**Hand-over after customer visit: flying schools and their club shop**

They teach acrobatic flying through video goggles and lose aircraft to crashes every week. They want a ready-built 5-inch freestyle FPV quadcopter, 4S, with analog video. We would make 2,000 a year.

**Flying**
- Full throttle lifts at least five times the all-up weight, with pack and action camera aboard.
- Flips and rolls up to 1,000 degrees a second; pack and action camera stay put at 10 g.
- At most 430 g without pack and action camera.
- Dry weather, 0 to 40 °C, grass and dust.

**Carrying**
- It goes into a case 320 x 350 x 100 mm inside, propellers and antenna fitted, pack off.

**It must work with what they own**
- Packs: 4S lithium, 14.8 V (16.8 V full), 1,300 to 1,800 mAh, up to 200 g and 40 mm wide, XT60 plug, own strap.
- Action camera up to 150 g: two 3 mm tongues, 3.2 mm apart, on an M5 hinge screw.
- Pilot's camera: 19 mm wide, M2 holes in both sides, adjustable from level to at least 45 degrees up.
- Goggles on 5.8 GHz; antennas with SMA plugs; 2.4 GHz ELRS receivers.
- Spare boards on a 30.5 mm square for M3; spare motors with four M3 threads on a 16 mm circle; propellers for an M5 stud.

**Repair**
- A broken arm is changed at the field in 20 minutes, with hand tools and no soldering.
- Worn motor bearings are changed in their workshop, without scrapping the motor.

**Money**
- Aim: 120 US dollars ex works, without pack and action camera. They compare us with cheap kits, so this matters.

**Our side**
- We have the usual shop and suppliers for this trade: moulding, casting, sheet metal, CNC machining, printing, sheet cutting, board assembly, heat treatment and finishing, plus the normal catalogues for electronics, hardware and sheet materials.

---

### What the flying asks of each rotor

At the mass limits the craft weighs 430 + 200 + 150 = 780 g. Five times that, over four rotors, is 9.6 N each. I size the structure for 13 N.

A fast flip also twists each mount. The turning motor parts (17 g at about 12 mm radius) and the blades (2.7 g at about 33 mm) have an inertia of some 5 x 10⁻⁶ kg m². At 26,500 rpm and 1,000 degrees a second that gives a couple of 0.25 N m.

### Rotors clear of the pack

Blades of 65 mm radius must stay out from under a pack 40 mm wide. I set the shafts 120 mm from the centre, on arms 49 degrees from the centre line. The shafts are then 157.5 mm apart fore and aft, and 181 mm across. The discs stay 25.6 mm from the centre line and 27 mm from each other.

| Choice | Taken | Alternative, and why it loses |
|---|---|---|
| Rotor plan | 157.5 x 181 mm | Square, same diagonal: discs come to 19.9 mm from the centre line, under the pack's edge |
| Frame | Four separate arms | One routed X: a break scraps a plate of about 190 x 220 mm and strips the whole craft |
| Plate material | Phenolic laminate | Carbon laminate: about seven times as stiff, but a much dearer sheet, against the price aim |
| Antenna | Low, on the tail | On the deck, 44 mm up: a 67 mm antenna tops the 100 mm case even when leaning 25 degrees |
| Small fittings | Printed | Moulded: four tools, three of them for only 2,000 pieces a year |

### Arms that come out singly

Each 5.5 mm arm lies between a 2.5 mm bottom plate and a 2 mm X-shaped clamp plate. Two M3 screws hold it, 20.5 mm apart, and one of them is also a post of the board stack. Thrust puts 13 x 98.5 / 20.5 = 62 N on the outer screw, and the flip couple adds up to 250 / 20.5 = 12 N.

The weakest section is at that screw's hole, where 8.2 mm of width remains. It bears (13 x 78 + 250) / 41 mm³ = 31 MPa, against roughly 100 MPa for the laminate. The hole's edge about doubles that, to some 60 MPa: enough for a single pull, but not shown for thousands. If arms crack there in a fatigue test, the root must be wider.

Stiffness is the price of the cheap sheet. At 8 GPa the arm bends 13 x 78³ / (3 x 8,000 x 150) = 1.7 mm at 13 N, and with 50 g at the tip it rings near 60 Hz. That is below the rotor speed in hover, but within reach of the flight control. The same outline can be routed in carbon if the price allows.

### A motor that can be opened

The rotor drives the propeller directly. A bought wound stator, 22 x 7 mm and 2,400 KV, gives 0.004 N m an ampere: 0.127 N m at its rated 32 A and 0.16 at the 40 A peak. At 26,500 rpm, three quarters of its unloaded speed at 14.8 V, the rated torque is 350 W. If half of that becomes useful lift, a 130 mm disc gives (175 x 0.179)^(2/3) = 10 N.

Two 684 bearings sit in the base with their centres 5.55 mm apart. The flip couple loads each with 45 N, well inside a static rating of about 200 N. Thrust runs from the bell through the shaft, end screw and washer to the lower bearing, and from there to a shoulder in the base. An O-ring under the bell, squeezed from 1 to 0.75 mm, takes up the bearings' play.

The bearings go in with retaining compound and come out with heat. The shaft sits in a blind bore, so a bent shaft costs the bell too.

### Propellers

Three polycarbonate blades have about 91 mm of pitch. Each weighs about 0.9 g, centred at 29 mm, and pulls with some 200 N at full speed. On a 21 mm² root that is 10 MPa, before bending. The outer third is kept near 1 mm thick so that the mould fills, which costs some efficiency.

### Three boards under the deck

Speed controller, flight controller and video transmitter stack on four M3 x 35 posts. The standoffs are 35 mm long, which leaves 2.5 mm between the posts' ends and the top plate, and 2.8 mm over the transmitter's shield for the pack's strap. Silicone grommets keep the two lower boards off the steel posts.

Three leads run along the top of each arm under tape, then between stack post and standoff. The battery leads leave rearward, each in an aramid braid 0.25 mm thick from just behind its pad to the plug. The plug's heat-shrink sleeve holds one end of the braid, and the capacitor's silicone the other. Signal leads plug into the flight controller, with a different number of ways for camera, video and receiver. A 470 µF capacitor is glued between two horns of the speed controller, so its legs carry no load.

### Cameras and tail

The pilot's camera pivots on two M2 screws between side plates. A third screw runs in an arc slot and stops at 0 and 50 degrees. The side plates stand 0.04 mm proud of the standoffs at each end, so the standoff screws clamp them. The action camera's fork stands on the four front deck screws. The antenna holder pushes over the rear standoffs.

### Materials and processes

| Pieces | Material | Process, and what it asks |
|---|---|---|
| Bottom, clamp, top and camera plates, arms | Phenolic laminate | Routed and drilled; inside corners to suit the cutter |
| Standoffs | Aluminium 6061-T6 | Turned, tapped from both ends, anodised |
| Motor base, bell | Aluminium 7075-T6 | Turned, then milled; anodised |
| Flux ring | Steel S235 | Turned from tube, painted; it carries the magnets' flux |
| Shaft | Stainless steel 420 | Turned, hardened, ground |
| Shaft washer | Brass C260 | Stamped |
| Propellers, two hands | PC | Injection moulded, one mould a hand; 0.6 degrees of draft on the hub |
| Guards, bumper, camera mount, antenna holder | PETG | Filament printed; a flat face to stand on |
| Battery pad | Rubber | Moulded, with raised pips for grip |
| Three boards | FR4 | Etched, placed, reflowed |

Stators, magnets, bearings, O-rings, screws, connectors, cameras, receivers and antennas are bought.

### Building and mending

1. Build and balance the rotors; complete the motors.
2. Bolt the arms between their plates; add bumper and standoffs.
3. Fit each motor with two screws, then its guard with two more.
4. Slide the braid on the battery leads; fit the speed controller and battery plug, then the upper boards and harnesses.
5. Add camera cage, antenna holder, deck, action camera mount and pad; propellers last.

To change an arm, lift the deck, cut the tape, take off the motor's four screws and remove the arm's two. The inner one is a stack post, so its two nuts come loose and must be set again. The motor stays on its leads.

### Check against the brief

| Target | Verdict |
|---|---|
| 430 g | Met: 376 g |
| Case 320 x 350 x 100 mm | Met: 288 x 311 x 90 mm |
| Lift 5 : 1 | To be tested; estimate 40 N / 7.1 N = 5.6, in short bursts only |
| Flips at 1,000 degrees a second | Bearing load is in hand; the arm's fatigue life at its screw hole and control with 60 Hz arms to be tested |
| Pack at 10 g | Top plate about 20 x 52 / 4 / 8.4 mm³ = 31 MPa; grip of strap and pad to be tested |
| Action camera at 10 g | Fork about 6 MPa with the camera's centre 30 mm above the hinge; print strength to be tested, and the hinge's grip against 15 N x 30 mm = 450 N mm |
| Camera 0 to 45 degrees | Met: 0 to 50; the lens stays below the deck's underside by 0.5 mm at 45 and by only 0.1 mm at 50 |
| Customer's own equipment | Met in sizes and in the XT60 and SMA connectors; their cameras, receivers and spare boards may need new leads to suit our sockets; video range to be tested |
| Arm in 20 minutes, no soldering | Time to be tested; no soldering needed |
| Bearing change | To be tested; needs heat |
| Dry, 0 to 40 °C, dust | To be tested; the motors are open to grit |
| 120 dollars | Not costed; phenolic sheet and printed fittings serve it, but the whole parts list and the assembly time must be priced before release |

Weak spots:
- Phenolic arms have about a fifth of carbon's strength, so more crashes will break one. They are cheap to replace.
- PETG guards and bumper are stiff and may crack where a rubbery print would give.
- Four motors at 32 A draw 128 A through a plug rated at 60 A. Held for the 51 s that an 1,800 mAh pack lasts, that would cost an estimated 26 W in the speed controller and warm it by some 77 K. So the flight controller is set to cut the four motors back to 60 A together after a short burst; long climbs at full lift are lost, as about 5.6 x (60 / 128)^(2/3) = 3.4 times the weight remains. We must ask the schools whether bursts are enough; if not, the plug and the speed controller must be larger. The burst's length needs a bench test, which sets it by the heat in plug and board.
- There is no fuse, as is usual on such craft; pulling the plug isolates the pack. A lead shorted in a crash can set the pack alight before anyone reaches it, so each battery lead wears a cut-resistant braid. That makes a short less likely; it doesn't protect the boards or the pack's own leads. This hazard stays open: a fuse at the plug, which passes the bursts but breaks a short, has to be worked out before release.
- Changing a whole motor needs a soldering iron.

design.py (build123d, millimetres) builds the pieces and their assembly, and ends with product, the parts list, where each made piece names the folder of its shop programs. Its other words: bodies: what moves as one, the first standing still; joins: how the copies of a body hold; joints: a tree, each at 0 in the pose drawn; holds_by: the pair that keeps a setting, or hand, or load; stops: copies that meet at the end of a range; cables: drawn only; order: each copy with the way it comes from, and how far; show: about six seconds of the product at work; in_place: wound, tied or threaded where it sits; carries: the load of its use; yearly: how many are made in a year; spec: the ratings, loads, sizes and flows of such a product; drives: what moves each axis; tools: tool points with their payload; balances: it walks, flies, swims or balances. Part 1 of 2:

FILE: design.py
"""5-inch freestyle FPV quadcopter, 4S, with analog video. The nose points to -x, the left side to -y."""

import math

from build123d import *


# ---------------------------------------------------------------- frame
MOTOR_R = 120  # centre of the craft to each shaft
ARM_ANGLE = 49  # between an arm and the centre line
ARM_T, BOTTOM_T, PLATE_T = 5.5, 2.5, 2
ARM_Z = 7  # underside of the arms
STANDOFF_D, STANDOFF_L = 5, 35
STANDOFF_THREAD, STANDOFF_DRILLED = 8, 10.5
BOTTOM_Z = ARM_Z - BOTTOM_T
ARM_TOP = ARM_Z + ARM_T
CLAMP_TOP = ARM_TOP + PLATE_T
TOP_Z = ARM_Z + STANDOFF_L
DECK_Z = TOP_Z + PLATE_T
FRONT_POST, CAGE_POST, BAY_POST, REAR_POST = (-73, 12.5), (-26, 13), (26, 13), (68, 9.7)
STACK = 30.5  # flight stack pattern, M3
M3_CLEAR, M2_CLEAR = 3.2, 2.2
ROOT_HALF, NECK_HALF = 5.7, 4.9  # half widths of an arm
ARM_BOLT_R, LEG_END, NECK_R, ARM_TIP = 42, 46, 97, 143.5  # along an arm
PAD_HALF, PAD_LOBE = 13.4, 7.8  # lobes of the motor pad
TIP_HOLE_R, TIP_HOLE_D = 135.5, 5.5
SHAFT_HOLE_D = 7
MOTOR_HOLES = 16  # motor foot standard 16 x 16: four M3 on a circle of 16
CAGE_HALF, WAIST_HALF, WAIST_X = 15.8, 15.1, (-61, -43)
EAR_R = 3.3  # plate round a standoff screw

# ---------------------------------------------------------------- camera bay
CAMERA_W = 19  # micro FPV camera standard, 19 x 19, M2 in each side
CAMERA_X, CAMERA_Z = -59.5, 26.5
CAMERA_TILT, CAMERA_TILT_MOST = 20, 50
GUIDE_R = 6.2  # pivot to the arc slot
LENS_D, LENS_OUT = 14, 14.4
TABS_X, TAB_L, TAB_H = (-64, -35.5), 4, 1.8
TAB_NOTCH = 1.7  # room for the cutter at each tab's root
TAB_PLAY, SLOT_RELIEF_D = 0.1, 1.2  # snug slots, relieved so that the tabs' corners clear
CAGE_PINCH = 0.04  # each shoulder stands proud of the standoffs, so their screws clamp the camera plates
RELIEF_X, RELIEF_H = (-59.5, -40), 0.9

# ---------------------------------------------------------------- motor, z from its foot
BASE_D, BASE_T, EDGE_BREAK = 27.6, 3.5, 0.2
LEAD_NOTCH_W, LEAD_NOTCH_H = 9.6, 2.3
TUBE_D, TUBE_STEP_D, TUBE_BORE = 11, 12, 8
BEARING_BORE, BEARING_D, BEARING_W, BEARING_PRESS = 4, 9, 4, 0.01  # 684ZZ, class P5: width 0 to -0.04
SHIELD_D, SHIELD_RECESS = 7.6, 0.25  # a bearing's shields lie under its faces, clear of the O-ring
STATOR_D, STATOR_H, SLOTS, POLES = 22, 7, 12, 14
STATOR_Z, LOWER_BEARING_Z = 5.3, 2
STATOR_TOP = STATOR_Z + STATOR_H
CORD, CORD_SQUEEZED = 1, 0.75  # O-ring 4 x 1 that preloads the bearings with 17 N
UPPER_BEARING_Z = STATOR_TOP - CORD_SQUEEZED - BEARING_W
YOKE_R, TOOTH_W, SHOE_R, SLOT_MOUTH = 6.7, 1.7, 10.2, 1.3
AIR_GAP, MAGNET_ANGLE, BOND = 0.25, 19, 0.03
BELL_D, RING_Z, RING_H = 28, 4, 10
RING_BORE, RING_PRESS = 26.2, 0.04
COMB_H, COMB_PLAY = 1.5, 0.25  # teeth on the bell that space the magnets; their play in degrees
COMB_Z = STATOR_TOP - COMB_H
PUTTY_T, PUTTY_H, PUTTY_ANGLE = 0.7, 1, 30
RING_TOP = RING_Z + RING_H
RIM_TOP, SEAT_Z, SEAT_D = 15.3, 19, 12
WINDOW_R, SPOKES = (6.2, 12), 3
SPOKE_SLOT = (8.6, 4.2, 2)  # radius, length, width
BELL_FLOOR, BELL_HUB_D, BELL_NOSE_D, BELL_NOSE_H = 14.5, 8, 6.4, 0.5
GRIP_GROOVES, GROOVE_R, GROOVE_W, GROOVE_DEPTH = 6, (5, 7), 2, 0.3  # leave teeth that drive the propeller
STUD_D, STUD_L, STUD_PITCH, STUD_PLAIN, STUD_LEAD = 5, 15, 0.8, 4, 0.6  # M5 propeller stud
SHAFT_GRIP, SHAFT_PRESS, SHAFT_SLIDE, SHAFT_LEAD = 4.6, 0.03, 0.01, 0.3  # the seat, h6 in H7, stays tight in a warm bell
SHAFT_DRILL, SHAFT_DRILLED = 3.8, 5.1
PILOT_D, PILOT_L = 3.6, 0.7  # the shaft is pressed home: its pilot stops on the flat floor of the bell's bore, which sets the preload
SHAFT_END_Z, SHAFT_THREAD, SHAFT_CORE_L = LOWER_BEARING_Z, 5, 7
SHAFT_TOP = STATOR_TOP + SHAFT_DRILLED
WASHER_D, WASHER_BORE, WASHER_T = 5.5, 2.7, 0.5

# ---------------------------------------------------------------- propeller, 5.1 x 3.6 inch
HUB_D, HUB_H, HUB_BORE, DRAFT = 13.4, 7, 5.05, 0.6
HUB_POCKET = (4.6, 1.4, 26, 5)  # between the blades' roots: radius, width, angle, depth
BLADES, ROOT_BLEND, POCKET_BLEND = 3, 0.8, 0.5
TRAILING_LAND = 0.3
AIRFOIL = [(0, 0), (0.02, 0.45), (0.1, 0.85), (0.33, 1), (0.65, 0.9), (0.88, 0.58), (1, 0)]  # share of the chord, share of the thickness
# radius; leading edge across and high; trailing edge across and high; thickness; camber
BLADE = [(5.4, 3.9, 4.6, -3.7, 2.6, 3.0, 0.1), (10, 5.5, 5.8, -5.1, 1.6, 2.3, 0.5), (16, 6.7, 6.6, -6.4, 0.7, 1.8, 0.7),
         (23, 7.7, 6.9, -6.3, 0.7, 1.5, 0.7), (31, 8.0, 6.9, -5.3, 1.3, 1.4, 0.7), (40, 7.6, 6.6, -4.0, 2.4, 1.25, 0.6),
         (49, 6.5, 6.3, -3.0, 3.5, 1.15, 0.45), (56, 5.1, 6.0, -2.6, 4.0, 1.05, 0.3), (61, 3.8, 5.7, -2.5, 4.2, 1.0, 0.2),
         (63.6, 2.6, 5.5, -2.4, 4.4, 0.9, 0.15), (65, 0.6, 5.1, -2.1, 4.5, 0.7, 0.05)]
# rotor: side fore and aft, side across, hand (1 anticlockwise from above), angle of a blade, angle of a spoke
ROTORS = {1: (1, 1, -1, 103, 20), 2: (-1, 1, 1, 58, 45), 3: (1, -1, 1, 46, 5), 4: (-1, -1, -1, 53, 62)}

# ---------------------------------------------------------------- prints and pad
GUARD_WALL, GUARD_PLAY, GUARD_H, GUARD_START = 1.3, 0.25, 11, 100
GUARD_BEVEL, GUARD_SEAT, GUARD_POCKET_D = 4, 2, 6.2  # the seat keeps the motor screws' tips off the winding
BUMPER_LIP, BUMPER_H, BUMPER_HALF = 1.6, 6.6, 17.4
MOUNT_T, FORK_X, FORK_H, FORK_R = 3, -50.3, 11.3, 8.1
PRONG_MID, PRONG_GAP, PRONG_OUTER, FORK_HOLE = 3, 3.2, 3.6, 5.3  # action camera fork, M5
BOSS_T, BOSS_BEVEL = 2.4, 1.8  # on the right prong, round the nut
FORK_NUT, FORK_NUT_DEPTH, RIB_R, RIB_H, RIB_LEAD = 8.3, 4.4, 0.5, 0.25, 0.8  # three ribs hold the nut captive
HOLDER_H, HOLDER_SLEEVE_D, HOLDER_GRIP = 22, 8.6, 0.1
GRIP_Z, SLIT_Z, SLIT_W = 8, 6, 0.8
AERIAL_D = 1.1  # the receiver's aerial lies in a groove under the left prong
PRONG_ANGLE, PRONG_W, PRONG_H, PRONG_HOLE = 27, 5.6, 7.6, (26, 3.6)  # V for a receiver's dipole
ANTENNA_X, ANTENNA_Z, ANTENNA_LEAN = 81, 26.7, 25
SMA_D, SMA_PITCH, SMA_HOLE, SMA_HEX, SMA_WALL = 6.35, 0.706, 6.6, 8, 2.4  # SMA bulkhead, 1/4-36
SMA_NUT_H = 2.2
PAD_T, PIP_W, PIP_H, PIP_PITCH = 1.6, 1.05, 0.4, 2.4
TAPE_T, TAPE_R = 0.25, (47, 66, 95)
SHRINK_T, SHRINK_R = 0.3, (98.5, 106)  # sleeve round a motor's three leads

# ---------------------------------------------------------------- stack
BOARD_T, VTX_T = 1.6, 1.2
NUT_H, SPACER_H, SPACER_D = 2.4, 2.5, 5.4
DAMPER_HOLE, DAMPER_FOOT, DAMPER_HEAD, DAMPER_MOUTH = 4, 2.4, 4, 2.4  # grommets through the boards' holes, which keep them off the steel posts
ESC_Z = CLAMP_TOP + NUT_H + DAMPER_FOOT
FC_Z = ESC_Z + BOARD_T + DAMPER_HEAD + DAMPER_FOOT
VTX_Z = FC_Z + BOARD_T + DAMPER_HEAD + SPACER_H
BOARD_HALF, ESC_HALF, ESC_TAB = 18.5, 21, (27.2, 9.8)
CRADLE_X, CRADLE_W, CRADLE_PLAY = 37, 2.4, 0.05  # two horns of the speed controller hold the capacitor between them
PHASE_PADS_X, PHASE_PAD_Y = (11.4, 7, 2.6), 19.2
BATTERY_PAD, BATTERY_SLOT = (23.3, 5.2), (6, 3)  # plated slots for the leads
SOCKET_X, SOCKET_PITCH, WIRE_PITCH = 15, 1, 1.5  # JST SH sockets at the front and rear edges; pads for thin wires
CAMERA_SOCKET_Y, VIDEO_SOCKET_Y, RECEIVER_SOCKET_Y = 9.35, 3.2, -5.5  # three, four and five ways, so no plug fits another's socket
VIDEO_PADS, MMCX_AT = (12.6, VIDEO_SOCKET_Y), (12.2, -5)
CAMERA_SOCKET = (6.5, 0, 4)  # in the camera's back; from left to right video, 5 V and ground, as on the flight controller
MOUTH_X, SOCKET_H, PLUG_IN, PLUG_OUT, PLUG_H, PLUG_GRIP = SOCKET_X + 2.6, 2.9, 3, 2, 2, 0.02  # JST SH
MMCX_D, MMCX_H, MMCX_REACH, MMCX_PLUG_L = 2.4, 3.8, 5.2, 6  # MMCX
ESC_PLUG_Z, FC_PLUG_Z = (z + BOARD_T + SOCKET_H / 2 for z in (ESC_Z, FC_Z))
MMCX_MOUTH, MMCX_Z = MMCX_AT[0] + MMCX_REACH, VTX_Z + VTX_T + MMCX_H / 2
LEAD_GAP_X = 22.3  # the motor leads pass between stack post and standoff
SHIELD = (19, 20, 2.6, 0.2)  # length, width, height, sheet
CAPACITOR = (27.5, 10, 12.5)  # front face, diameter, length
LEG_D, LEG_L, LEG_PITCH = 0.6, 2.8, 5
PLUG_AT, PLUG_WAY, PLUG_ACROSS = (107.5, 18, 44), (14.3, 9.8, 6.1), (-0.1, -4.5, 7.2)
PLUG_PITCH, PLUG_CUP_L, SLEEVE_D, SLEEVE_L = 7.2, 4, 5, 9
RECEIVER_X, RECEIVER_W, RECEIVER_T = 51, 10, 3  # under the top plate
PHASE_D, PHASE_PITCH, BATTERY_LEAD_D, SIGNAL_D, COAX_D = 1.8, 1.85, 3.5, 0.8, 1.3
BRAIDED_D, BRAID_X = 4, 28  # a battery lead in its cut-resistant braid, which starts behind the solder pad

UP = (Align.CENTER, Align.CENTER, Align.MIN)
DOWN = (Align.CENTER, Align.CENTER, Align.MAX)
INWARD = (Align.MAX, Align.CENTER, Align.CENTER)


# ================================================================ outlines
def outline(corners):
    """A face through corners (x, y, radius), each rounded by its radius."""
    points, ends = [Vector(c[0], c[1]) for c in corners], []
    with BuildSketch() as sketch:
        with BuildLine():
            for k, (point, corner) in enumerate(zip(points, corners)):
                radius = corner[2] if len(corner) > 2 else 0
                back, on = (points[k - 1] - point).normalized(), (points[(k + 1) % len(points)] - point).normalized()
                half = math.radians(back.get_angle(on)) / 2
                ends.append((point + back * radius / math.tan(half), point + on * radius / math.tan(half)))
                if radius:
                    ThreePointArc(ends[-1][0], point + (back + on).normalized() * radius * (1 / math.sin(half) - 1), ends[-1][1])
            for k in range(len(points)):
                assert (ends[k][0] - ends[k - 1][1]).dot(points[k] - points[k - 1]) > 0, f"radii too large at {corners[k]}"
                Line(ends[k - 1][1], ends[k][0])
        make_face()
    return sketch.sketch


def flipped(corners, x=1, y=1):
    return [(x * c[0], y * c[1], *c[2:]) for c in corners]


def both_sides(half):
    """Corners of one side, front to rear, followed by their mirror images."""
    return half + flipped([c for c in half[::-1] if c[1]], y=-1)


def four_sides(quarter):
    """Corners of the rear right quarter, from the y axis to the x axis, mirrored all round."""
    return both_sides(flipped([c for c in quarter[::-1] if c[0]], x=-1) + quarter)


def pairs(*posts):
    return [(x, side * y) for x, y in posts for side in (1, -1)]


def turned(x, y, angle):
    c, s = math.cos(math.radians(angle)), math.sin(math.radians(angle))
    return x * c - y * s, x * s + y * c


def on_arm(along, across, *rest):
    """A place on the rear right arm, in the craft's coordinates."""
    return (*turned(along, across, ARM_ANGLE), *rest)


def in_arm(x, y, *rest):
    """A place on the craft, in the coordinates of the rear right arm."""
    return (*turned(x, y, -ARM_ANGLE), *rest)


def hexagon_r(flats):
    return flats / math.sqrt(3)


def drill_point(d):
    return d / 2 / math.tan(math.radians(59))


STACK_POSTS = pairs((STACK / 2, STACK / 2), (-STACK / 2, STACK / 2))
ARM_BOLTS = pairs(on_arm(ARM_BOLT_R, 0), *flipped([on_arm(ARM_BOLT_R, 0)], x=-1))
STANDOFFS = pairs(FRONT_POST, CAGE_POST, BAY_POST, REAR_POST)
MOTOR_SCREWS = [turned(MOTOR_HOLES / 2, 0, angle) for angle in (45, 135, 225, 315)]
FOOT_SCREWS, GUARD_SCREWS = MOTOR_SCREWS[::2], MOTOR_SCREWS[1::2]  # two bear on the arm itself, and two hold the guard too
TAB_PLACES = pairs(*[(x, (CAMERA_W + PLATE_T) / 2) for x in TABS_X])

SIDE_BAY = (0, ROOT_HALF / math.cos(math.radians(ARM_ANGLE)), 20)  # the sweep between two arms of one side
LEG = [on_arm(LEG_END - 7, ROOT_HALF, 6), on_arm(LEG_END, 2.4, 3), on_arm(LEG_END, -2.4, 3), on_arm(LEG_END - 7, -ROOT_HALF, 6)]
WAIST = [(WAIST_X[0] - 0.6, CAGE_HALF, 1), (WAIST_X[0] + 0.6, WAIST_HALF, 1.5), (WAIST_X[1] - 0.6, WAIST_HALF, 1.5), (WAIST_X[1] + 0.6, CAGE_HALF, 1)]
NOSE = [(FRONT_POST[0] - 1.8, 0, 30), (FRONT_POST[0] - 3.5, 10, 8), (FRONT_POST[0] - 3.5, CAGE_HALF, EAR_R)]
BROW = [(-62.5, 2.8, 5), (-66.5, 6.7, 7), (FRONT_POST[0] - EAR_R, 9.8, 3), (FRONT_POST[0] - EAR_R, CAGE_HALF, EAR_R)]
FRONT_WINDOW = both_sides([(-37.4, 0, 2), (-30.6, 9, 1.6), (-25.8, 3.2, 7)])
CROSS_WINDOW = four_sides([(0, 5.2, 1.2), (4, 10, 1.5), (19.2, 10, 1.1), (7.8, 0, 1.2)])
DIAMOND_WINDOW = both_sides([(26.3, 3.6, 6), (30.8, 9, 2), (45, 0, 1.2)])
TAIL_WINDOW = [(31.8, 11.8, 1.1), (57, 9.3, 1.3), (46.3, 3.2, 1.5)]
MOTOR_PAD = [(NECK_R + 3, NECK_HALF, 12), (MOTOR_R - PAD_LOBE, PAD_HALF, 6), (MOTOR_R, PAD_HALF - 1.8, 9), (MOTOR_R + PAD_LOBE, PAD_HALF, 5),
             (MOTOR_R + 12.5, 10, 9), (ARM_TIP, 6.4, 7.5)]


def make_arm():
    root = [in_arm(13, 0.1, 1.5), in_arm(5.5, 0.1, 1.5), in_arm(5.5, 15, 3)]  # left and right roots butt
    with BuildPart() as arm:
        with BuildSketch():
            add(outline([*root, in_arm(9.7, 21.3, 0.5), (26.5, ROOT_HALF, 8), (LEG_END, ROOT_HALF), *both_sides(MOTOR_PAD), (LEG_END, -ROOT_HALF), (19, -ROOT_HALF, 6)]))
            with Locations(in_arm(STACK / 2, STACK / 2), (ARM_BOLT_R, 0), *[(MOTOR_R + x, y) for x, y in MOTOR_SCREWS]):
                Circle(M3_CLEAR / 2, mode=Mode.SUBTRACT)
            with Locations((MOTOR_R, 0)):
                Circle(SHAFT_HOLE_D / 2, mode=Mode.SUBTRACT)
            with Locations((TIP_HOLE_R, 0)):
                Circle(TIP_HOLE_D / 2, mode=Mode.SUBTRACT)
        extrude(amount=ARM_T / 2, both=True)
    return arm.part


def tab_slot():
    long, wide = TAB_L + TAB_PLAY, PLATE_T + TAB_PLAY
    with BuildSketch() as slot:
        Rectangle(long, wide)
        with GridLocations(long - SLOT_RELIEF_D, wide, 2, 2):
            Circle(SLOT_RELIEF_D / 2)
    return slot.sketch


def make_bottom_plate():
    tail = [(REAR_POST[0] + 3.6, REAR_POST[1] + 3.7, 3.6), (REAR_POST[0] + 3.6, 6, 3), (REAR_POST[0] + 1, 0, 8)]
    front_leg = flipped([on_arm(29.5, -ROOT_HALF, 4), *LEG[::-1]], x=-1)
    camera_window = [(-61.5, 11.6, 1.1), (-39.5, 11.6, 1.1), (-52, 1.8, 1.5)]
    with BuildPart() as plate:
        with BuildSketch():
            add(outline(both_sides([*NOSE, *WAIST, (-37, CAGE_HALF, 16), *front_leg, SIDE_BAY, *LEG, on_arm(28, -ROOT_HALF, 4), *tail])))
            for window in (camera_window, TAIL_WINDOW):
                for side in (1, -1):
                    add(outline(flipped(window, y=side)), mode=Mode.SUBTRACT)
            add(outline(both_sides([(-71.5, 8.6, 1.2), (-59, 0, 1.5)])), mode=Mode.SUBTRACT)
            add(outline(both_sides([(27, 0, 3), (32, 7.4, 2), (44.5, 0, 1.2)])), mode=Mode.SUBTRACT)
            add(outline(both_sides([(48.5, 0, 1.2), (61.5, 7.6, 2), (65.5, 0, 4)])), mode=Mode.SUBTRACT)
            for side in (1, -1):
                add(outline(flipped([(0, 6.5, 1.2), (5.5, 14, 1.2), (-5.5, 14, 1.2)], y=side)), mode=Mode.SUBTRACT)
            with Locations(*TAB_PLACES):
                add(tab_slot(), mode=Mode.SUBTRACT)
            with Locations(*STANDOFFS, *STACK_POSTS, *ARM_BOLTS):
                Circle(M3_CLEAR / 2, mode=Mode.SUBTRACT)
        extrude(amount=BOTTOM_T)
    return plate.part


def make_clamp_plate():
    end_bay = (ROOT_HALF / math.sin(math.radians(ARM_ANGLE)), 0, 33)
    with BuildPart() as plate:
        with BuildSketch():
            add(outline(four_sides([SIDE_BAY, *LEG, end_bay])))
            add(outline(four_sides([(0, 10, 2), (10, 0, 2)])), mode=Mode.SUBTRACT)
            for angle in (ARM_ANGLE, 180 - ARM_ANGLE, 180 + ARM_ANGLE, -ARM_ANGLE):
                with Locations(turned(32, 0, angle)):
                    SlotOverall(10, 3, rotation=angle, mode=Mode.SUBTRACT)
            with Locations(*STACK_POSTS, *ARM_BOLTS):
                Circle(M3_CLEAR / 2, mode=Mode.SUBTRACT)
        extrude(amount=PLATE_T)
    return plate.part


def make_top_plate():
    deck = [(CAGE_POST[0], CAGE_POST[1] + EAR_R), (BAY_POST[0] + 1, BAY_POST[1] + EAR_R, 20)]
    tail = [(REAR_POST[0] + EAR_R, REAR_POST[1] + 3.1, 3.1), (REAR_POST[0] + EAR_R, 7.4, 3.1), (57.5, 1.9, 2.4)]
    with BuildPart() as plate:
        with BuildSketch():
            add(outline(both_sides([*BROW, *WAIST, *deck, *tail])))
            for window in (FRONT_WINDOW, CROSS_WINDOW, DIAMOND_WINDOW, TAIL_WINDOW, flipped(TAIL_WINDOW, y=-1)):
                add(outline(window), mode=Mode.SUBTRACT)
            for side in (1, -1):
                with Locations((60, side * 6.2)):
                    SlotOverall(4.2, 2, rotation=side * 20, mode=Mode.SUBTRACT)  # for a cable tie
            with Locations(*TAB_PLACES):
                add(tab_slot(), mode=Mode.SUBTRACT)
            with Locations(*STANDOFFS):
                Circle(M3_CLEAR / 2, mode=Mode.SUBTRACT)
        extrude(amount=PLATE_T)
    return plate.part


def tabbed_edge(level, way):
    """An edge of the camera plate, front to rear: two tabs, with a relief at each root and a long one between them."""
    corners, dip = [], level - way * RELIEF_H
    for x in TABS_X:
        a, b = x - TAB_L / 2, x + TAB_L / 2
        corners.append([(a - TAB_NOTCH, level), (a - TAB_NOTCH, dip, 0.8), (a, dip, 0.8), (a, level + way * TAB_H, 0.4),
                        (b, level + way * TAB_H, 0.4), (b, dip, 0.8), (b + TAB_NOTCH, dip, 0.8), (b + TAB_NOTCH, level)])
    return corners[0] + [(RELIEF_X[0], level), (RELIEF_X[0] + 1, dip, 1), (RELIEF_X[1] - 1, dip, 1), (RELIEF_X[1], level)] + corners[1]


def make_camera_plate():
    """Drawn flat: its y is the craft's z."""
    low, high = ARM_Z - CAGE_PINCH, TOP_Z + CAGE_PINCH
    front = [(-69, low), (-68.6, 12, 8), (-62.6, 31, 3), (-68.8, 35.3, 2.5), (-69, high)]
    rear = [(-30.5, high), (-30.5, 34, 6), (-35.8, 19.5, 5), (-30.5, 14.3, 3), (-30.5, low)]
    with BuildPart() as plate:
        with BuildSketch():
            add(outline([*front, *tabbed_edge(high, 1), *rear, *tabbed_edge(low, -1)[::-1]]))
            add(outline([(-50.4, 33.8, 1.4), (-39.8, 34, 1.4), (-42, 29.8, 4), (-45.2, 27.8, 2.5), (-48.4, 30, 4)]), mode=Mode.SUBTRACT)
            add(outline([(-58, 14.5, 1.6), (-43.4, 14.5, 1.6), (-45.8, 19.8, 6), (-50.6, 23.4, 2.5), (-55.2, 20.4, 5)]), mode=Mode.SUBTRACT)
            with Locations((-36.2, 27.6), (-39.2, 22)):
                SlotOverall(3.9, 2, rotation=-25, mode=Mode.SUBTRACT)
            with BuildLine(mode=Mode.PRIVATE) as guide:
                CenterArc((CAMERA_X, CAMERA_Z), GUIDE_R, 89, 2 - CAMERA_TILT_MOST)
            SlotArc(guide.edge(), M2_CLEAR, mode=Mode.SUBTRACT)
            with Locations((CAMERA_X, CAMERA_Z)):
                Circle(M2_CLEAR / 2, mode=Mode.SUBTRACT)
        extrude(amount=PLATE_T)
    return plate.part


def turned_part(profile):
    """A solid of revolution about z through corners (radius, z), or (radius, z, rounding)."""
    with BuildPart() as part:
        with BuildSketch(Plane.XZ):
            add(outline(profile))
        revolve(axis=Axis.Z)
    return part.part


def make_standoff():
    """Diamond-knurled from end to end."""
    with BuildPart() as standoff:
        Cylinder(STANDOFF_D / 2, STANDOFF_L, align=UP)
        chamfer(standoff.edges().filter_by(GeomType.CIRCLE), EDGE_BREAK)
        hole = turned_part([(0, 0), (1.5, 0), (1.5, STANDOFF_THREAD), (1.25, STANDOFF_THREAD), (1.25, STANDOFF_DRILLED), (0, STANDOFF_DRILLED + drill_point(2.5))])
        with Locations(Location(), Location((0, 0, STANDOFF_L), (180, 0, 0))):
            add(hole, mode=Mode.SUBTRACT)
    return standoff.part


# ================================================================ motor
def base_window():
    side = LEAD_NOTCH_W / 2
    return outline(both_sides([(6.4, 2.2, 1.2), (9, side, 1.5), (11.5, side, 1.2), (13, 0, 10)]))


def make_motor_base():
    seat, bore, lead = (BEARING_D - BEARING_PRESS) / 2, TUBE_BORE / 2, EDGE_BREAK
    with BuildPart() as base:
        add(turned_part([(seat + lead, 0), (BASE_D / 2 - lead, 0), (BASE_D / 2, lead), (BASE_D / 2, BASE_T - lead), (BASE_D / 2 - lead, BASE_T),
                         (TUBE_STEP_D / 2, BASE_T), (TUBE_STEP_D / 2, STATOR_Z), (TUBE_D / 2 - BOND, STATOR_Z), (TUBE_D / 2 - BOND, STATOR_TOP - lead),
                         (TUBE_D / 2 - BOND - lead, STATOR_TOP), (seat + lead, STATOR_TOP), (seat, STATOR_TOP - lead), (seat, UPPER_BEARING_Z),
                         (bore, UPPER_BEARING_Z), (bore, LOWER_BEARING_Z + BEARING_W), (seat, LOWER_BEARING_Z + BEARING_W), (seat, lead)]))
        with BuildSketch():
            with PolarLocations(0, 4):
                add(base_window())
        extrude(amount=BASE_T, mode=Mode.SUBTRACT)
        with PolarLocations(BASE_D / 2, 4):  # between the four feet
            Box(7.6, LEAD_NOTCH_W, LEAD_NOTCH_H, align=UP, mode=Mode.SUBTRACT)
        with Locations(*MOTOR_SCREWS):
            Cylinder(1.5, BASE_T, align=UP, mode=Mode.SUBTRACT)
    return base.part


def bell_windows():
    with BuildSketch() as windows:
        Circle(WINDOW_R[1])
        Circle(WINDOW_R[0], mode=Mode.SUBTRACT)
        with PolarLocations(0, SPOKES):
            add(outline(both_sides([(4, 3.4), (13, 1.6)])), mode=Mode.SUBTRACT)
        fillet(windows.vertices(), 1.6)
        with PolarLocations(SPOKE_SLOT[0], SPOKES):
            SlotOverall(*SPOKE_SLOT[1:])
    return windows.sketch


def magnet_gap(inner, outer):
    """Corners of the gap between two teeth of the bell's comb."""
    return both_sides([turned(r, 0, -(MAGNET_ANGLE + COMB_PLAY) / 2) for r in (inner, outer)])


BELL_CROWN = [(BELL_D / 2, RIM_TOP - 0.3), (BELL_D / 2 - 0.3, RIM_TOP), (12.6, RIM_TOP), (11, 16.8), (SEAT_D / 2, SEAT_Z)]
STUD_TOP = SEAT_Z + STUD_L


def make_bell():
    spigot, bore, grip = (RING_BORE + RING_PRESS) / 2, BEARING_BORE / 2, STATOR_TOP + SHAFT_GRIP
    with BuildPart() as bell:
        add(turned_part([(bore, STATOR_TOP + SHAFT_LEAD), (bore + SHAFT_LEAD, STATOR_TOP), (WINDOW_R[1], STATOR_TOP), (WINDOW_R[1], COMB_Z), (spigot - EDGE_BREAK, COMB_Z),
                         (spigot, COMB_Z + EDGE_BREAK), (spigot, RING_TOP), (BELL_D / 2, RING_TOP), *BELL_CROWN, (STUD_D / 2, SEAT_Z), (STUD_D / 2, STUD_TOP - STUD_LEAD),
                         (STUD_D / 2 - STUD_LEAD, STUD_TOP), (0, STUD_TOP), (0, SHAFT_TOP), (SHAFT_DRILL / 2, SHAFT_TOP), (SHAFT_DRILL / 2, grip), (bore, grip)]))
        with BuildSketch(Plane.XY.offset(COMB_Z)):  # a gap in the comb for each magnet
            with PolarLocations(0, POLES):
                add(outline(magnet_gap(WINDOW_R[0], BELL_D / 2)))
        extrude(amount=COMB_H, mode=Mode.SUBTRACT)
        with BuildSketch(Plane.XY.offset(STATOR_TOP)):  # room for the coils
            Circle(WINDOW_R[1])
            Circle(BELL_HUB_D / 2, mode=Mode.SUBTRACT)
        extrude(amount=BELL_FLOOR - STATOR_TOP, mode=Mode.SUBTRACT)
        with BuildSketch(Plane.XY.offset(STATOR_TOP)):  # only the nose bears on the O-ring
            Circle(BELL_HUB_D / 2)
            Circle(BELL_NOSE_D / 2, mode=Mode.SUBTRACT)
        extrude(amount=BELL_NOSE_H, mode=Mode.SUBTRACT)
        with BuildSketch(Plane.XY.offset(BELL_FLOOR)):
            add(bell_windows())
        extrude(amount=SEAT_Z - BELL_FLOOR, mode=Mode.SUBTRACT)
        with BuildSketch(Plane.XY.offset(SEAT_Z)):
            with PolarLocations(sum(GROOVE_R) / 2, GRIP_GROOVES, 180 / GRIP_GROOVES):
                SlotCenterToCenter(GROOVE_R[1] - GROOVE_R[0], GROOVE_W)
        extrude(amount=-GROOVE_DEPTH, mode=Mode.SUBTRACT)
    return bell.part


def make_flux_ring():
    with BuildPart() as ring:
        with BuildSketch():
            Circle(BELL_D / 2)
            Circle(RING_BORE / 2, mode=Mode.SUBTRACT)
        extrude(amount=RING_H)
        chamfer(ring.edges().filter_by(GeomType.CIRCLE), EDGE_BREAK)
    return ring.part


def make_shaft():
    r, seat, neck = (BEARING_BORE - SHAFT_SLIDE) / 2, (BEARING_BORE + SHAFT_PRESS) / 2, SHAFT_TOP - PILOT_L
    return turned_part([(1.25, SHAFT_END_Z), (r - EDGE_BREAK, SHAFT_END_Z), (r, SHAFT_END_Z + EDGE_BREAK), (r, STATOR_TOP), (seat, STATOR_TOP + 0.1),
                        (seat, neck - 2 * EDGE_BREAK), (PILOT_D / 2, neck), (PILOT_D / 2, SHAFT_TOP), (0, SHAFT_TOP), (0, SHAFT_END_Z + SHAFT_CORE_L + drill_point(2.05)),
                        (1.025, SHAFT_END_Z + SHAFT_CORE_L), (1.025, SHAFT_END_Z + SHAFT_THREAD), (1.25, SHAFT_END_Z + SHAFT_THREAD)])


def sleeve(outside, bore, height):
    with BuildPart() as part:
        with BuildSketch():
            Circle(outside / 2)
            Circle(bore / 2, mode=Mode.SUBTRACT)
        extrude(amount=height)
    return part.part


def make_shaft_washer():
    return sleeve(WASHER_D, WASHER_BORE, WASHER_T)


def make_o_ring():
    with BuildPart() as ring:
        Torus((BEARING_BORE + CORD) / 2, CORD / 2)
    return ring.part


def make_magnet():
    inner = STATOR_D / 2 + AIR_GAP
    with BuildPart() as magnet:
        with BuildSketch(Plane.XZ):
            add(outline([(inner, 0), (RING_BORE / 2 - BOND, 0), (RING_BORE / 2 - BOND, STATOR_H), (inner, STATOR_H)]))
        revolve(axis=Axis.Z, revolution_arc=MAGNET_ANGLE)
    return magnet.part


def make_balancing_putty():
    """A dab in the ring's skirt, under the magnets; the balancing machine gives its size and its place."""
    with BuildPart() as putty:
        with BuildSketch(Plane.XZ):
            with Locations((RING_BORE / 2, STATOR_Z)):
                Rectangle(PUTTY_T, PUTTY_H, align=(Align.MAX, Align.MAX))
        revolve(axis=Axis.Z, revolution_arc=PUTTY_ANGLE)
    return putty.part


def make_stator_core():
    with BuildPart() as core:
        with BuildSketch():
            Circle(STATOR_D / 2)
            Circle(SHOE_R, mode=Mode.SUBTRACT)
            with PolarLocations(STATOR_D / 2, SLOTS, 180 / SLOTS):
                Rectangle(3, SLOT_MOUTH, mode=Mode.SUBTRACT)
            Circle(YOKE_R)
            with PolarLocations((YOKE_R + SHOE_R) / 2, SLOTS):
                Rectangle(SHOE_R - YOKE_R + 0.6, TOOTH_W)
            Circle(TUBE_D / 2, mode=Mode.SUBTRACT)
        extrude(amount=STATOR_H)
    return core.part


def make_winding():
    """Twelve coils, each in four layers, and the ring of links under them."""
    layer = 0.78
    with BuildPart() as coil:
        for k, (wide, high) in enumerate(((3.2, 9.2), (3.7, 10), (4.1, 10.2), (4.5, 9.6))):
            with BuildSketch(Plane.YZ.offset(YOKE_R + 0.1 + k * layer)):
                with Locations((0, STATOR_H / 2)):
                    SlotOverall(high, wide, rotation=90)
                    Rectangle(TOOTH_W, STATOR_H, mode=Mode.SUBTRACT)
            extrude(amount=layer)
    with BuildPart() as winding:
        with PolarLocations(0, SLOTS):
            add(coil.part)
        with Locations((0, 0, -1.5)):
            add(sleeve(2 * YOKE_R + 2.8, 2 * YOKE_R + 0.6, 0.8))
    return winding.part


def make_bearing_inner():
    return sleeve(5.6, BEARING_BORE, BEARING_W)


def make_bearing_outer():
    with BuildPart() as ring:
        add(sleeve(BEARING_D, 5.8, BEARING_W))
        chamfer(ring.edges().filter_by(GeomType.CIRCLE).group_by(SortBy.RADIUS)[-1], 0.3)
        with Locations((0, 0, 0), (0, 0, BEARING_W)):
            Cylinder(SHIELD_D / 2, 2 * SHIELD_RECESS, mode=Mode.SUBTRACT)
    return ring.part


# ================================================================ propeller
def blade_point(row, hand, share, rise=0):
    """A point on the camber line, a share of the chord behind the leading edge, or rise above it."""
    r, lead_y, lead_z, trail_y, trail_z, _, camber = row
    return Vector(r, hand * (lead_y + (trail_y - lead_y) * share), lead_z + (trail_z - lead_z) * share + 4 * camber * share * (1 - share) + rise)


def blade_section(row, hand):
    """One curve from the trailing edge along the face, round the nose and along the back."""
    _, lead_y, lead_z, trail_y, trail_z, thick, _ = row
    high = thick * math.hypot(1, (lead_z - trail_z) / (lead_y - trail_y))
    stations = [(-1, *station) for station in AIRFOIL[:0:-1]] + [(1, *station) for station in AIRFOIL]
    points = [blade_point(row, hand, share, side * (high * full + TRAILING_LAND * share * (1 - full)) / 2) for side, share, full in stations]
    skin = Edge.make_spline(points, parameters=[side * math.sqrt(share) for side, share, _ in stations])
    return Face(Wire([skin, Edge.make_line(points[-1], points[0])]))


def propeller(hand):
    radius, wide, angle, deep = HUB_POCKET
    taper = HUB_H * math.tan(math.radians(DRAFT))
    with BuildPart() as blade:
        loft([blade_section(row, hand) for row in BLADE])
    with BuildPart() as prop:
        add(turned_part([(HUB_BORE / 2, 0), (HUB_D / 2 + taper, 0), (HUB_D / 2, HUB_H), (HUB_BORE / 2 + taper, HUB_H)]))
        with PolarLocations(0, BLADES):
            add(blade.part)
        on_hub = lambda edge: all(abs(math.hypot(*tuple(edge.position_at(t))[:2]) - HUB_D / 2) < 2 * taper for t in (0, 0.5, 1))
        fillet([e for e in prop.edges() if e.geom_type not in (GeomType.CIRCLE, GeomType.LINE) and on_hub(e)], ROOT_BLEND)
        with BuildSketch(Plane.XY.offset(HUB_H)):
            with BuildLine(mode=Mode.PRIVATE) as arc:
                CenterArc((0, 0), radius, -angle / 2, angle)
            with PolarLocations(0, BLADES, 180 / BLADES):
                SlotArc(arc.edge(), wide)
        extrude(amount=-deep, taper=DRAFT, mode=Mode.SUBTRACT)
        fillet(prop.edges().filter_by(lambda e: e.bounding_box().size.Z < 0.01 and abs(e.center().Z - HUB_H + deep) < 0.01), POCKET_BLEND)
    return prop.part


def make_propeller_cw():
    return propeller(-1)


def make_propeller_ccw():
    return propeller(1)


# ================================================================ prints and pad
def make_arm_guard():
    """Origin on the floor, under the motor's shaft."""
    pad = outline([(x - MOTOR_R, y, *r) for x, y, *r in both_sides([(NECK_R - 8, NECK_HALF, 4), *MOTOR_PAD])])
    with BuildPart() as guard:
        with BuildSketch():
            add(pad)
            offset(amount=GUARD_PLAY + GUARD_WALL)
        extrude(amount=GUARD_H)
        chamfer(guard.edges().group_by(Axis.Z)[0], GUARD_BEVEL)
        split(bisect_by=Plane.YZ.offset(GUARD_START - MOTOR_R))
        with BuildSketch(Plane.XY.offset(ARM_Z)):
            add(pad)
            offset(amount=GUARD_PLAY)
        extrude(amount=GUARD_H, mode=Mode.SUBTRACT)
        Cylinder(SHAFT_HOLE_D / 2, ARM_Z, align=UP, mode=Mode.SUBTRACT)
        with Locations(*FOOT_SCREWS):
            Cylinder(GUARD_POCKET_D / 2, ARM_Z, align=UP, mode=Mode.SUBTRACT)
        with Locations(*GUARD_SCREWS):
            Cylinder(M3_CLEAR / 2 + 0.1, ARM_Z, align=UP, mode=Mode.SUBTRACT)
            Cylinder(GUARD_POCKET_D / 2, ARM_Z - GUARD_SEAT, align=UP, mode=Mode.SUBTRACT)
    return guard.part


def make_bumper():
    """In the bottom plate's coordinates."""
    x, y = FRONT_POST
    with BuildPart() as bumper:
        with BuildSketch(Plane.XY.offset(-BUMPER_LIP)):
            add(outline(both_sides([(x - 4.8, 0, 30), (x - 8, 13.5, 3), (x - 6.6, BUMPER_HALF, 1.5), (x + 1.4, BUMPER_HALF, 0.6), (x + 1.4, 16.3), (x + 3.4, 15, 2),
                                    (x + 3.4, 9.4, 2), (x + 0.4, 8, 1)])))
        extrude(amount=BUMPER_H)
        chamfer(bumper.edges().group_by(Axis.Z)[-1], 0.5)
        with BuildSketch():  # the plate's nose
            add(outline(both_sides([*NOSE, (x + 10, CAGE_HALF)])))
            offset(amount=GUARD_PLAY)
        extrude(amount=BOTTOM_T + GUARD_PLAY, mode=Mode.SUBTRACT)
        with BuildSketch(Plane.XY.offset(BOTTOM_T)):  # the upper lip is open behind the standoffs
            with Locations(*pairs((x + 3, y))):
                SlotOverall(STANDOFF_D + 6 + 2 * GUARD_PLAY, STANDOFF_D + 2 * GUARD_PLAY)
            with Locations((x + 5.4, 0)):
                Rectangle(10, 2 * y)
            with Locations((x + 6.4, 0)):
                Rectangle(10, 2 * BUMPER_HALF)
        extrude(amount=2 * BUMPER_LIP, mode=Mode.SUBTRACT)
        with Locations(*pairs(FRONT_POST)):
            Cylinder(M3_CLEAR / 2 + 0.1, BUMPER_LIP, align=DOWN, mode=Mode.SUBTRACT)
    return bumper.part


def make_camera_mount():
    """In the top plate's coordinates, standing on z = 0."""
    rear = [(CAGE_POST[0] + EAR_R, CAGE_POST[1] + EAR_R, EAR_R), (CAGE_POST[0] + 4.8, 0, 60)]
    outer_y = PRONG_MID / 2 + PRONG_GAP + PRONG_OUTER / 2
    with BuildPart() as mount:
        with BuildSketch():
            add(outline(both_sides([*BROW, *WAIST, *rear])))
            add(outline(FRONT_WINDOW), mode=Mode.SUBTRACT)
        extrude(amount=MOUNT_T)
        chamfer(mount.edges().group_by(Axis.Z)[-1], 0.5)
        with Locations(*pairs(FRONT_POST, CAGE_POST)):
            Cylinder(M3_CLEAR / 2 + 0.1, MOUNT_T, align=UP, mode=Mode.SUBTRACT)
        flank = [(FORK_R + 2, 1), (FORK_R + 2, MOUNT_T + 1.2, 2), (FORK_R, MOUNT_T + 4.4, 6), (FORK_R, FORK_H + FORK_R, FORK_R - 0.1)]
        for y, thick in ((-outer_y, PRONG_OUTER), (0, PRONG_MID), (outer_y, PRONG_OUTER)):
            with BuildPart(mode=Mode.PRIVATE) as prong:
                with BuildSketch(Plane.XZ.shift_origin((FORK_X, 0, 0)).offset(-y)):
                    add(outline(flank + flipped(flank[::-1], x=-1)))
                extrude(amount=thick / 2, both=True)
                chamfer([e for e in prong.edges() if e.bounding_box().size.Y < 0.01 and e.center().Z > 1.1], 0.5)
            add(prong.part)
        cheek, boss_r = outer_y + PRONG_OUTER / 2, FORK_R - 0.6
        with BuildPart(mode=Mode.PRIVATE) as boss:
            with BuildSketch(Plane.XZ.shift_origin((FORK_X, 0, 0)).offset(-cheek)):
                add(outline([(boss_r, 1), (boss_r, FORK_H + boss_r, boss_r - 0.1), (-boss_r, FORK_H + boss_r, boss_r - 0.1), (-boss_r, 1)]))
            extrude(amount=BOSS_T, dir=(0, 1, 0))
            chamfer([e for e in boss.edges().group_by(Axis.Y)[-1] if e.center().Z > 1.1], BOSS_BEVEL)
        add(boss.part)
        left, right = (Plane((FORK_X, y, FORK_H), x_dir=(1, 0, 0), z_dir=(0, y, 0)) for y in (-cheek, cheek + BOSS_T))
        with Locations(left):
            CounterSinkHole(FORK_HOLE / 2, FORK_HOLE / 2 + 0.8, 2 * CAGE_HALF, 90)
        with BuildPart(right, mode=Mode.PRIVATE) as pocket:  # ISO 4032 M5 nut
            with BuildSketch(right):
                RegularPolygon(hexagon_r(FORK_NUT), 6, rotation=30)
            extrude(amount=-FORK_NUT_DEPTH)
            with BuildSketch(right.offset(-RIB_LEAD)):
                with PolarLocations(FORK_NUT / 2 + RIB_R - RIB_H, 3):
                    Circle(RIB_R)
            extrude(amount=-FORK_NUT_DEPTH, mode=Mode.SUBTRACT)
        add(pocket.part, mode=Mode.SUBTRACT)
    return mount.part

def make_antenna_holder():
    """Origin on the bottom plate, between the rear standoffs."""
    y = REAR_POST[1]
    face = Plane(Location((ANTENNA_X - REAR_POST[0], 0, ANTENNA_Z - ARM_Z), (0, ANTENNA_LEAN, 0)))
    hole_x, hole_d = PRONG_HOLE
    with BuildPart() as prongs:
        with BuildSketch():
            for side in (1, -1):
                with Locations(Location((0, side * y), side * PRONG_ANGLE)):
                    Rectangle(40, PRONG_W, align=(Align.MIN, Align.CENTER))
        extrude(amount=PRONG_H)
        chamfer(prongs.edges().group_by(Axis.Z)[-1], 0.8)
        with BuildSketch(Plane.XZ):
            add(outline([(-5, 0), (hole_x + 1.2, 0), (hole_x + PRONG_H / 2, 2.4, 2.5), (hole_x + PRONG_H / 2, PRONG_H + 0.1, 3.7), (-5, PRONG_H + 0.1)]))
            with Locations((hole_x, PRONG_H / 2)):
                Circle(hole_d / 2, mode=Mode.SUBTRACT)
        extrude(amount=40, both=True, mode=Mode.INTERSECT)
    with BuildPart() as holder:
        with BuildSketch():  # the nose that carries the socket
            add(outline(both_sides([(0.5, y), (8, 7.4, 10), (19.6, 6.5, 6.6)])))
        extrude(amount=HOLDER_H + 5)
        split(bisect_by=face, keep=Keep.BOTTOM)
        split(bisect_by=Plane((9.5, 0, 0), z_dir=(-1, 0, 1)))
        with Locations(*pairs((0, y))):
            Cylinder(HOLDER_SLEEVE_D / 2, HOLDER_H, align=UP)
        with BuildSketch(Plane.XZ):  # the foot between the sleeves
            add(outline([(-5.5, 0), (1, 0), (1, 5.5), (-2, 5.5), (-5.5, 2)]))
        extrude(amount=y + 1, both=True)
        add(prongs.part)
        loose, tight = STANDOFF_D / 2 + GUARD_PLAY, (STANDOFF_D - HOLDER_GRIP) / 2
        with Locations(*pairs((0, y))):
            add(turned_part([(0, 0), (loose + 0.3, 0), (loose, 0.3), (loose, GRIP_Z - 1), (tight, GRIP_Z), (tight, HOLDER_H), (0, HOLDER_H)]), mode=Mode.SUBTRACT)
        with Locations((0, 0, SLIT_Z)):
            Box(SLIT_W, 2 * y, HOLDER_H, align=(Align.MAX, Align.CENTER, Align.MIN), mode=Mode.SUBTRACT)
        with Locations(*pairs((0, y))), Locations((0, 0, HOLDER_H)):
            Cylinder(HOLDER_SLEEVE_D / 2 - 0.8, 5, align=UP, mode=Mode.SUBTRACT)
        with BuildSketch(face):
            Circle(SMA_HOLE / 2)
        extrude(amount=-SMA_WALL, mode=Mode.SUBTRACT)
        with BuildSketch(face.offset(-SMA_WALL)):  # keeps the socket from turning
            RegularPolygon(hexagon_r(SMA_HEX + 0.3), 6)
        extrude(amount=-30, mode=Mode.SUBTRACT)
        with BuildSketch(Plane.YZ.offset(-2)):  # way for the pigtail
            add(outline([(-3, 5.5), (3, 5.5), (3, 12), (0, 15), (-3, 12)]))
        extrude(amount=9, mode=Mode.SUBTRACT)
        with Locations(Location((0, -y, 0), (0, 0, -PRONG_ANGLE))), Locations((HOLDER_SLEEVE_D / 2 + 1, 0)):
            Box(40, AERIAL_D, AERIAL_D + 0.1, align=(Align.MIN, Align.CENTER, Align.MIN), mode=Mode.SUBTRACT)
    return holder.part


def make_battery_pad():
    """In the top plate's coordinates, standing on z = 0."""
    x, y = BAY_POST
    with BuildSketch() as plan:
        add(outline(both_sides([(-13.2, 0, 0.8), (-21.2, 6.6, 3), (-21.6, CAGE_HALF, 3.5), (x - 4.6, CAGE_HALF, 1), (x - 4.2, y - 4.2, 4), (x + 3.2, y - 4.2, 2.5),
                                (x + 6.2, y - 0.4, 1), (50.5, 0, 3)])))
        for window in (CROSS_WINDOW, DIAMOND_WINDOW):
            add(outline(window), mode=Mode.SUBTRACT)
    face = plan.face()
    rim = Compound(face.edges())
    grid = [(i * PIP_PITCH / 2, j * PIP_PITCH / 2) for i in range(-18, 42) for j in range(-13, 14) if (i + j) % 2 == 0]
    pips = [p for p in grid if face.is_inside(p) and rim.distance_to(Vector(p)) > 0.8 * PIP_W]
    with BuildPart() as pad:
        extrude(face, amount=PAD_T, dir=(0, 0, 1))
        with Locations((0, 0, PAD_T)), Locations(*pips):
            Box(PIP_W, PIP_W, PIP_H, rotation=(0, 0, 45), align=UP)
    return pad.part


def arm_half_width(along):
    return ROOT_HALF + (NECK_HALF - ROOT_HALF) * (along - LEG_END) / (NECK_R + 3 - LEG_END)


def make_lead_tape():
    """Wound round an arm and its three leads; in the arm's coordinates."""
    with BuildPart() as tape:
        for skin, mode in ((TAPE_T, Mode.ADD), (0, Mode.SUBTRACT)):
            for along, rise, crown in zip(TAPE_R, (4.7, 2.4, 2.1), (5.2, 3.9, 3.2)):
                half, low = arm_half_width(along) + skin, ARM_T / 2 + skin
                side = [(half, -low, 0.02 + skin), (half, ARM_T / 2 + 0.3 + skin / 2, 0.5 + skin), (crown + skin / 2, low + rise, 1 + skin)]
                with BuildSketch(Plane.YZ.offset(along)):
                    add(outline(side + flipped(side[::-1], x=-1)))
            loft(ruled=True, mode=mode)
    return tape.part


def make_motor_lead_sleeve():
    """Shrunk on a motor's three leads; it lies on the arm, along x."""
    with BuildPart() as shrunk:
        with BuildSketch(Plane.YZ):
            with Locations((0, PHASE_D / 2 + SHRINK_T)):
                SlotCenterToCenter(2 * PHASE_PITCH, PHASE_D + 2 * SHRINK_T)
                SlotCenterToCenter(2 * PHASE_PITCH, PHASE_D, mode=Mode.SUBTRACT)
        extrude(amount=SHRINK_R[1] - SHRINK_R[0])
    return shrunk.part


# ================================================================ boards
BOARD_CORNER = (BOARD_HALF, BOARD_HALF, 3.2)
ESC_SIDE = [(13.8, ESC_HALF, 0.6), (13.8, BOARD_HALF, 0.6), BOARD_CORNER]
CRADLE_Y = CAPACITOR[1] / 2 + CRADLE_PLAY
HORN = [(ESC_TAB[0] + CRADLE_W, CRADLE_Y + CRADLE_W, 2), (CRADLE_X, CRADLE_Y + CRADLE_W, 1), (CRADLE_X, CRADLE_Y, 0.6), (ESC_TAB[0], CRADLE_Y, 0.8)]
ESC_OUTLINE = both_sides([*flipped(ESC_SIDE[::-1], x=-1), *ESC_SIDE, (BOARD_HALF, ESC_TAB[1], 1), (*ESC_TAB, 1), *HORN])
FC_OUTLINE = four_sides([BOARD_CORNER])
VTX_OUTLINE = four_sides([(9.5, 12.5, 2), (13.6, BOARD_HALF, 2), BOARD_CORNER, (BOARD_HALF, 13.2, 2), (15, 9.5, 2)])


def board(corners, thick, hole, slots=(), mouth=0):
    with BuildPart() as part:
        with BuildSketch():
            add(outline(corners))
            with Locations(*STACK_POSTS):
                Circle(hole / 2, mode=Mode.SUBTRACT)
            if mouth:  # the grommets go in from the corners
                with PolarLocations(STACK / math.sqrt(2) + hole / 2, 4, 45):
                    Rectangle(hole, mouth, mode=Mode.SUBTRACT)
            for slot in slots:
                with Locations(slot):
                    SlotOverall(*BATTERY_SLOT, rotation=90, mode=Mode.SUBTRACT)
        extrude(amount=thick)
    return part.part


def make_speed_controller():
    return board(ESC_OUTLINE, BOARD_T, DAMPER_HOLE, pairs(BATTERY_PAD))


def make_flight_controller():
    return board(FC_OUTLINE, BOARD_T, DAMPER_HOLE, mouth=DAMPER_MOUTH)


def make_video_transmitter():
    return board(VTX_OUTLINE, VTX_T, M3_CLEAR)


def make_shield():
    long, wide, high, sheet = SHIELD
    with BuildPart() as shield:
        Box(long, wide, high, align=UP)
        fillet(shield.edges().filter_by(Axis.Z), 0.8)
        offset(amount=-sheet, openings=shield.faces().sort_by(Axis.Z)[0])
        with Locations((long / 2, MMCX_AT[1])):  # way out for the aerial's feed
            Box(1, 2, 0.8, align=UP, mode=Mode.SUBTRACT)
    return shield.part


# ================================================================ bought parts
def button_screw(d, length, head_d, head_h, key):
    """ISO 7380."""
    tip = 0.12 * d
    with BuildPart() as screw:
        with BuildSketch(Plane.XZ):
            with BuildLine():
                Polyline((0.39 * d, head_h), (0, head_h), (0, -length), (d / 2 - tip, -length), (d / 2, tip - length), (d / 2, 0), (head_d / 2, 0), (head_d / 2, 0.15 * head_h))
                RadiusArc((head_d / 2, 0.15 * head_h), (0.39 * d, head_h), -0.6 * head_d)
            make_face()
        revolve(axis=Axis.Z)
        with BuildSketch(Plane.XY.offset(head_h)):
            RegularPolygon(hexagon_r(key) - 0.01, 6)
        extrude(amount=-0.62 * head_h, mode=Mode.SUBTRACT)
    return screw.part


def make_screw(length):
    return button_screw(3, length, 5.7, 1.65, 2)


def make_shaft_screw():
    return button_screw(2.5, 4, 4.7, 1.4, 1.5)


def make_camera_screw():
    with BuildPart() as screw:
        add(turned_part([(0, -5), (0.8, -5), (1, -4.8), (1, 0), (1.75, 0), (1.75, 1.3, 0.8), (0, 1.3)]))
        with Locations((0, 0, 1.3)):
            Box(2, 0.5, 0.9, align=DOWN, mode=Mode.SUBTRACT)
            Box(0.5, 2, 0.9, align=DOWN, mode=Mode.SUBTRACT)
    return screw.part


def nut(d, flats, height, crown=0.0, flange=None):
    """A hexagon nut, with a round crown for a nylon insert and a flange (diameter, height) if it has them."""
    corner, bevel = hexagon_r(flats) + 0.01, 0.06 * flats
    with BuildPart() as part:
        with BuildSketch():
            RegularPolygon(hexagon_r(flats), 6)
        extrude(amount=height)
        add(turned_part([(0, 0), (flats / 2 - 0.05, 0), (corner, bevel), (corner, height - bevel), (flats / 2 - 0.05, height), (0, height)]), mode=Mode.INTERSECT)
        if crown:
            add(turned_part([(0, height), (flats / 2 - 0.15, height), (flats / 2 - 0.15, height + crown, crown / 2), (0, height + crown)]))
        if flange:
            add(turned_part([(0, 0), (flange[0] / 2, 0), (flange[0] / 2, flange[1] / 2), (flats / 2 - 0.3, flange[1]), (0, flange[1])]))
        Cylinder(d / 2, height + crown, align=UP, mode=Mode.SUBTRACT)
    return part.part


def make_arm_nut():
    return nut(3, 5.5, NUT_H, 1.6)


def make_plain_nut():
    return nut(3, 5.5, NUT_H)


def make_propeller_nut():
    return nut(STUD_D, 8, 5, 2.1, (11.8, 1.8))


def make_damper():
    """Origin on the board's underside."""
    collar, waist, top = SPACER_D / 2, DAMPER_HOLE / 2, BOARD_T + DAMPER_HEAD
    return turned_part([(1.5, -DAMPER_FOOT), (collar, -DAMPER_FOOT), (collar, 0), (waist, 0), (waist, BOARD_T), (collar, BOARD_T), (collar, top), (1.5, top)])


def make_spacer():
    return sleeve(SPACER_D, 3, SPACER_H)


def make_camera():
    """Origin on the pivot; it looks along -x."""
    r = LENS_D / 2
    with BuildPart() as lens:
        add(turned_part([(0, 2), (7.6, 2), (7.6, 5), (6, 5), (6, 8), (r, 8.6), (r, LENS_OUT, 0.4), (r - 1.2, LENS_OUT), (r - 1.5, LENS_OUT - 0.9), (0, LENS_OUT - 0.9)]))
        with BuildSketch(Plane.XY.offset(5)):  # lock ring
            Circle(7.7)
            with PolarLocations(7.9, 20):
                Circle(0.6, mode=Mode.SUBTRACT)
        extrude(amount=2.2)
    with BuildPart() as camera:
        with BuildSketch(Plane.YZ.offset(-3)):
            RectangleRounded(CAMERA_W, CAMERA_W, 1.5)
        extrude(amount=CAMERA_SOCKET[0] + 3)
        with Locations(CAMERA_SOCKET):
            Box(PLUG_IN, 4 * SOCKET_PITCH, PLUG_H, align=INWARD, mode=Mode.SUBTRACT)
        with Locations(Rot(0, -90, 0)):
            add(lens.part)
        for side in (1, -1):
            with BuildSketch(Plane.XZ.offset(side * CAMERA_W / 2)):
                with Locations((0, 0), (0, GUIDE_R)):
                    Circle(1)
            extrude(amount=-side * 4, mode=Mode.SUBTRACT)
    return camera.part


def make_lens():
    return turned_part([(0, 0), (5.4, 0), (5.4, 0.2), (2.5, 0.75, 8), (0, 0.75)])


def make_receiver():
    with BuildPart() as receiver:
        with BuildSketch():
            RectangleRounded(RECEIVER_W, RECEIVER_W, 1)
        extrude(amount=RECEIVER_T)
    return receiver.part


def make_capacitor():
    """It lies along +x, with its legs on z = 0."""
    _, d, long = CAPACITOR
    with BuildPart() as capacitor:
        with Locations(Location((0, 0, LEG_D / 2), (0, 90, 0))):
            add(turned_part([(0, 0), (d / 2, 0, 0.5), (d / 2, 1.4), (d / 2 - 0.3, 1.9), (d / 2, 2.4), (d / 2, long, 0.5), (0, long)]))
        with Locations(*pairs((0, LEG_PITCH / 2))):
            Box(LEG_L, LEG_D, LEG_D, align=(Align.MAX, Align.CENTER, Align.MIN))
    return capacitor.part


def make_sma_socket():
    """Origin on the holder's face."""
    with BuildPart() as socket:
        add(turned_part([(0, -11), (1.2, -11), (1.2, -7), (2.4, -7), (2.4, -SMA_WALL), (SMA_D / 2, -SMA_WALL), (SMA_D / 2, 8.5), (0, 8.5)]))
        with BuildSketch(Plane.XY.offset(-SMA_WALL)):
            RegularPolygon(hexagon_r(SMA_HEX), 6)
        extrude(amount=-2)
    return socket.part


def make_sma_nut():
    return nut(SMA_D, SMA_HEX, SMA_NUT_H, flange=(9.6, 0.8))


def make_antenna_plug():
    with BuildPart() as plug:
        with Locations((0, 0, 5.5)):
            add(nut(SMA_D, SMA_HEX, 7))
        with Locations((0, 0, 3.8)):
            add(sleeve(7.6, SMA_D, 1.7))
        with Locations((0, 0, 8.5)):
            Cylinder(SMA_D / 2, 4, align=UP)
    return plug.part


def make_antenna():
    return turned_part([(0, 12.5), (3.2, 12.5), (3.2, 22, 2), (2.7, 23.2, 1), (2.9, 25.2, 1), (2.5, 26.2, 2), (2.5, 29.5), (1.8, 29.5), (1.8, 47.5), (3.1, 47.5),
                        (3.2, 52.5, 2), (8.5, 55.5, 1.2), (8.5, 66.5, 1.6), (0, 67)])


def make_battery_plug():
    """XT60, male; its mouth is toward +z."""
    shape = both_sides([(-7.8, 4.1, 0.5), (5, 4.1, 0.5), (7.8, 1.6, 0.5)])
    with BuildPart() as plug:
        with BuildSketch():
            add(outline(shape))
        extrude(amount=16)
        with BuildSketch(Plane.XY.offset(16)):
            add(outline(shape))
            offset(amount=-0.8)
            with GridLocations(PLUG_PITCH, 0, 2, 1):
                Circle(1.75, mode=Mode.SUBTRACT)
        extrude(amount=-8, mode=Mode.SUBTRACT)
        with GridLocations(PLUG_PITCH, 0, 2, 1):  # solder cups
            Cylinder(BRAIDED_D / 2 + 0.1, PLUG_CUP_L, align=DOWN)
        with Locations(*[(-1, y, 3.5) for y in (4.1, -4.1)]):  # finger grips
            Box(9, 0.8, 5, mode=Mode.SUBTRACT)
    return plug.part


def make_jst_socket(ways):
    """JST SH, side entry. Origin in its mouth, which faces +x."""
    with BuildPart() as socket:
        Box(4.25, (ways + 2) * SOCKET_PITCH, SOCKET_H, align=INWARD)
        Box(PLUG_IN, (ways + 1) * SOCKET_PITCH, PLUG_H, align=INWARD, mode=Mode.SUBTRACT)
    return socket.part


def make_jst_plug(ways):
    with BuildPart() as plug:
        with Locations((PLUG_OUT, 0)):
            Box(PLUG_IN + PLUG_OUT, (ways + 1) * SOCKET_PITCH + PLUG_GRIP, PLUG_H, align=INWARD)
            Box(1, (ways + 2) * SOCKET_PITCH, PLUG_H + 0.6, align=INWARD)
    return plug.part
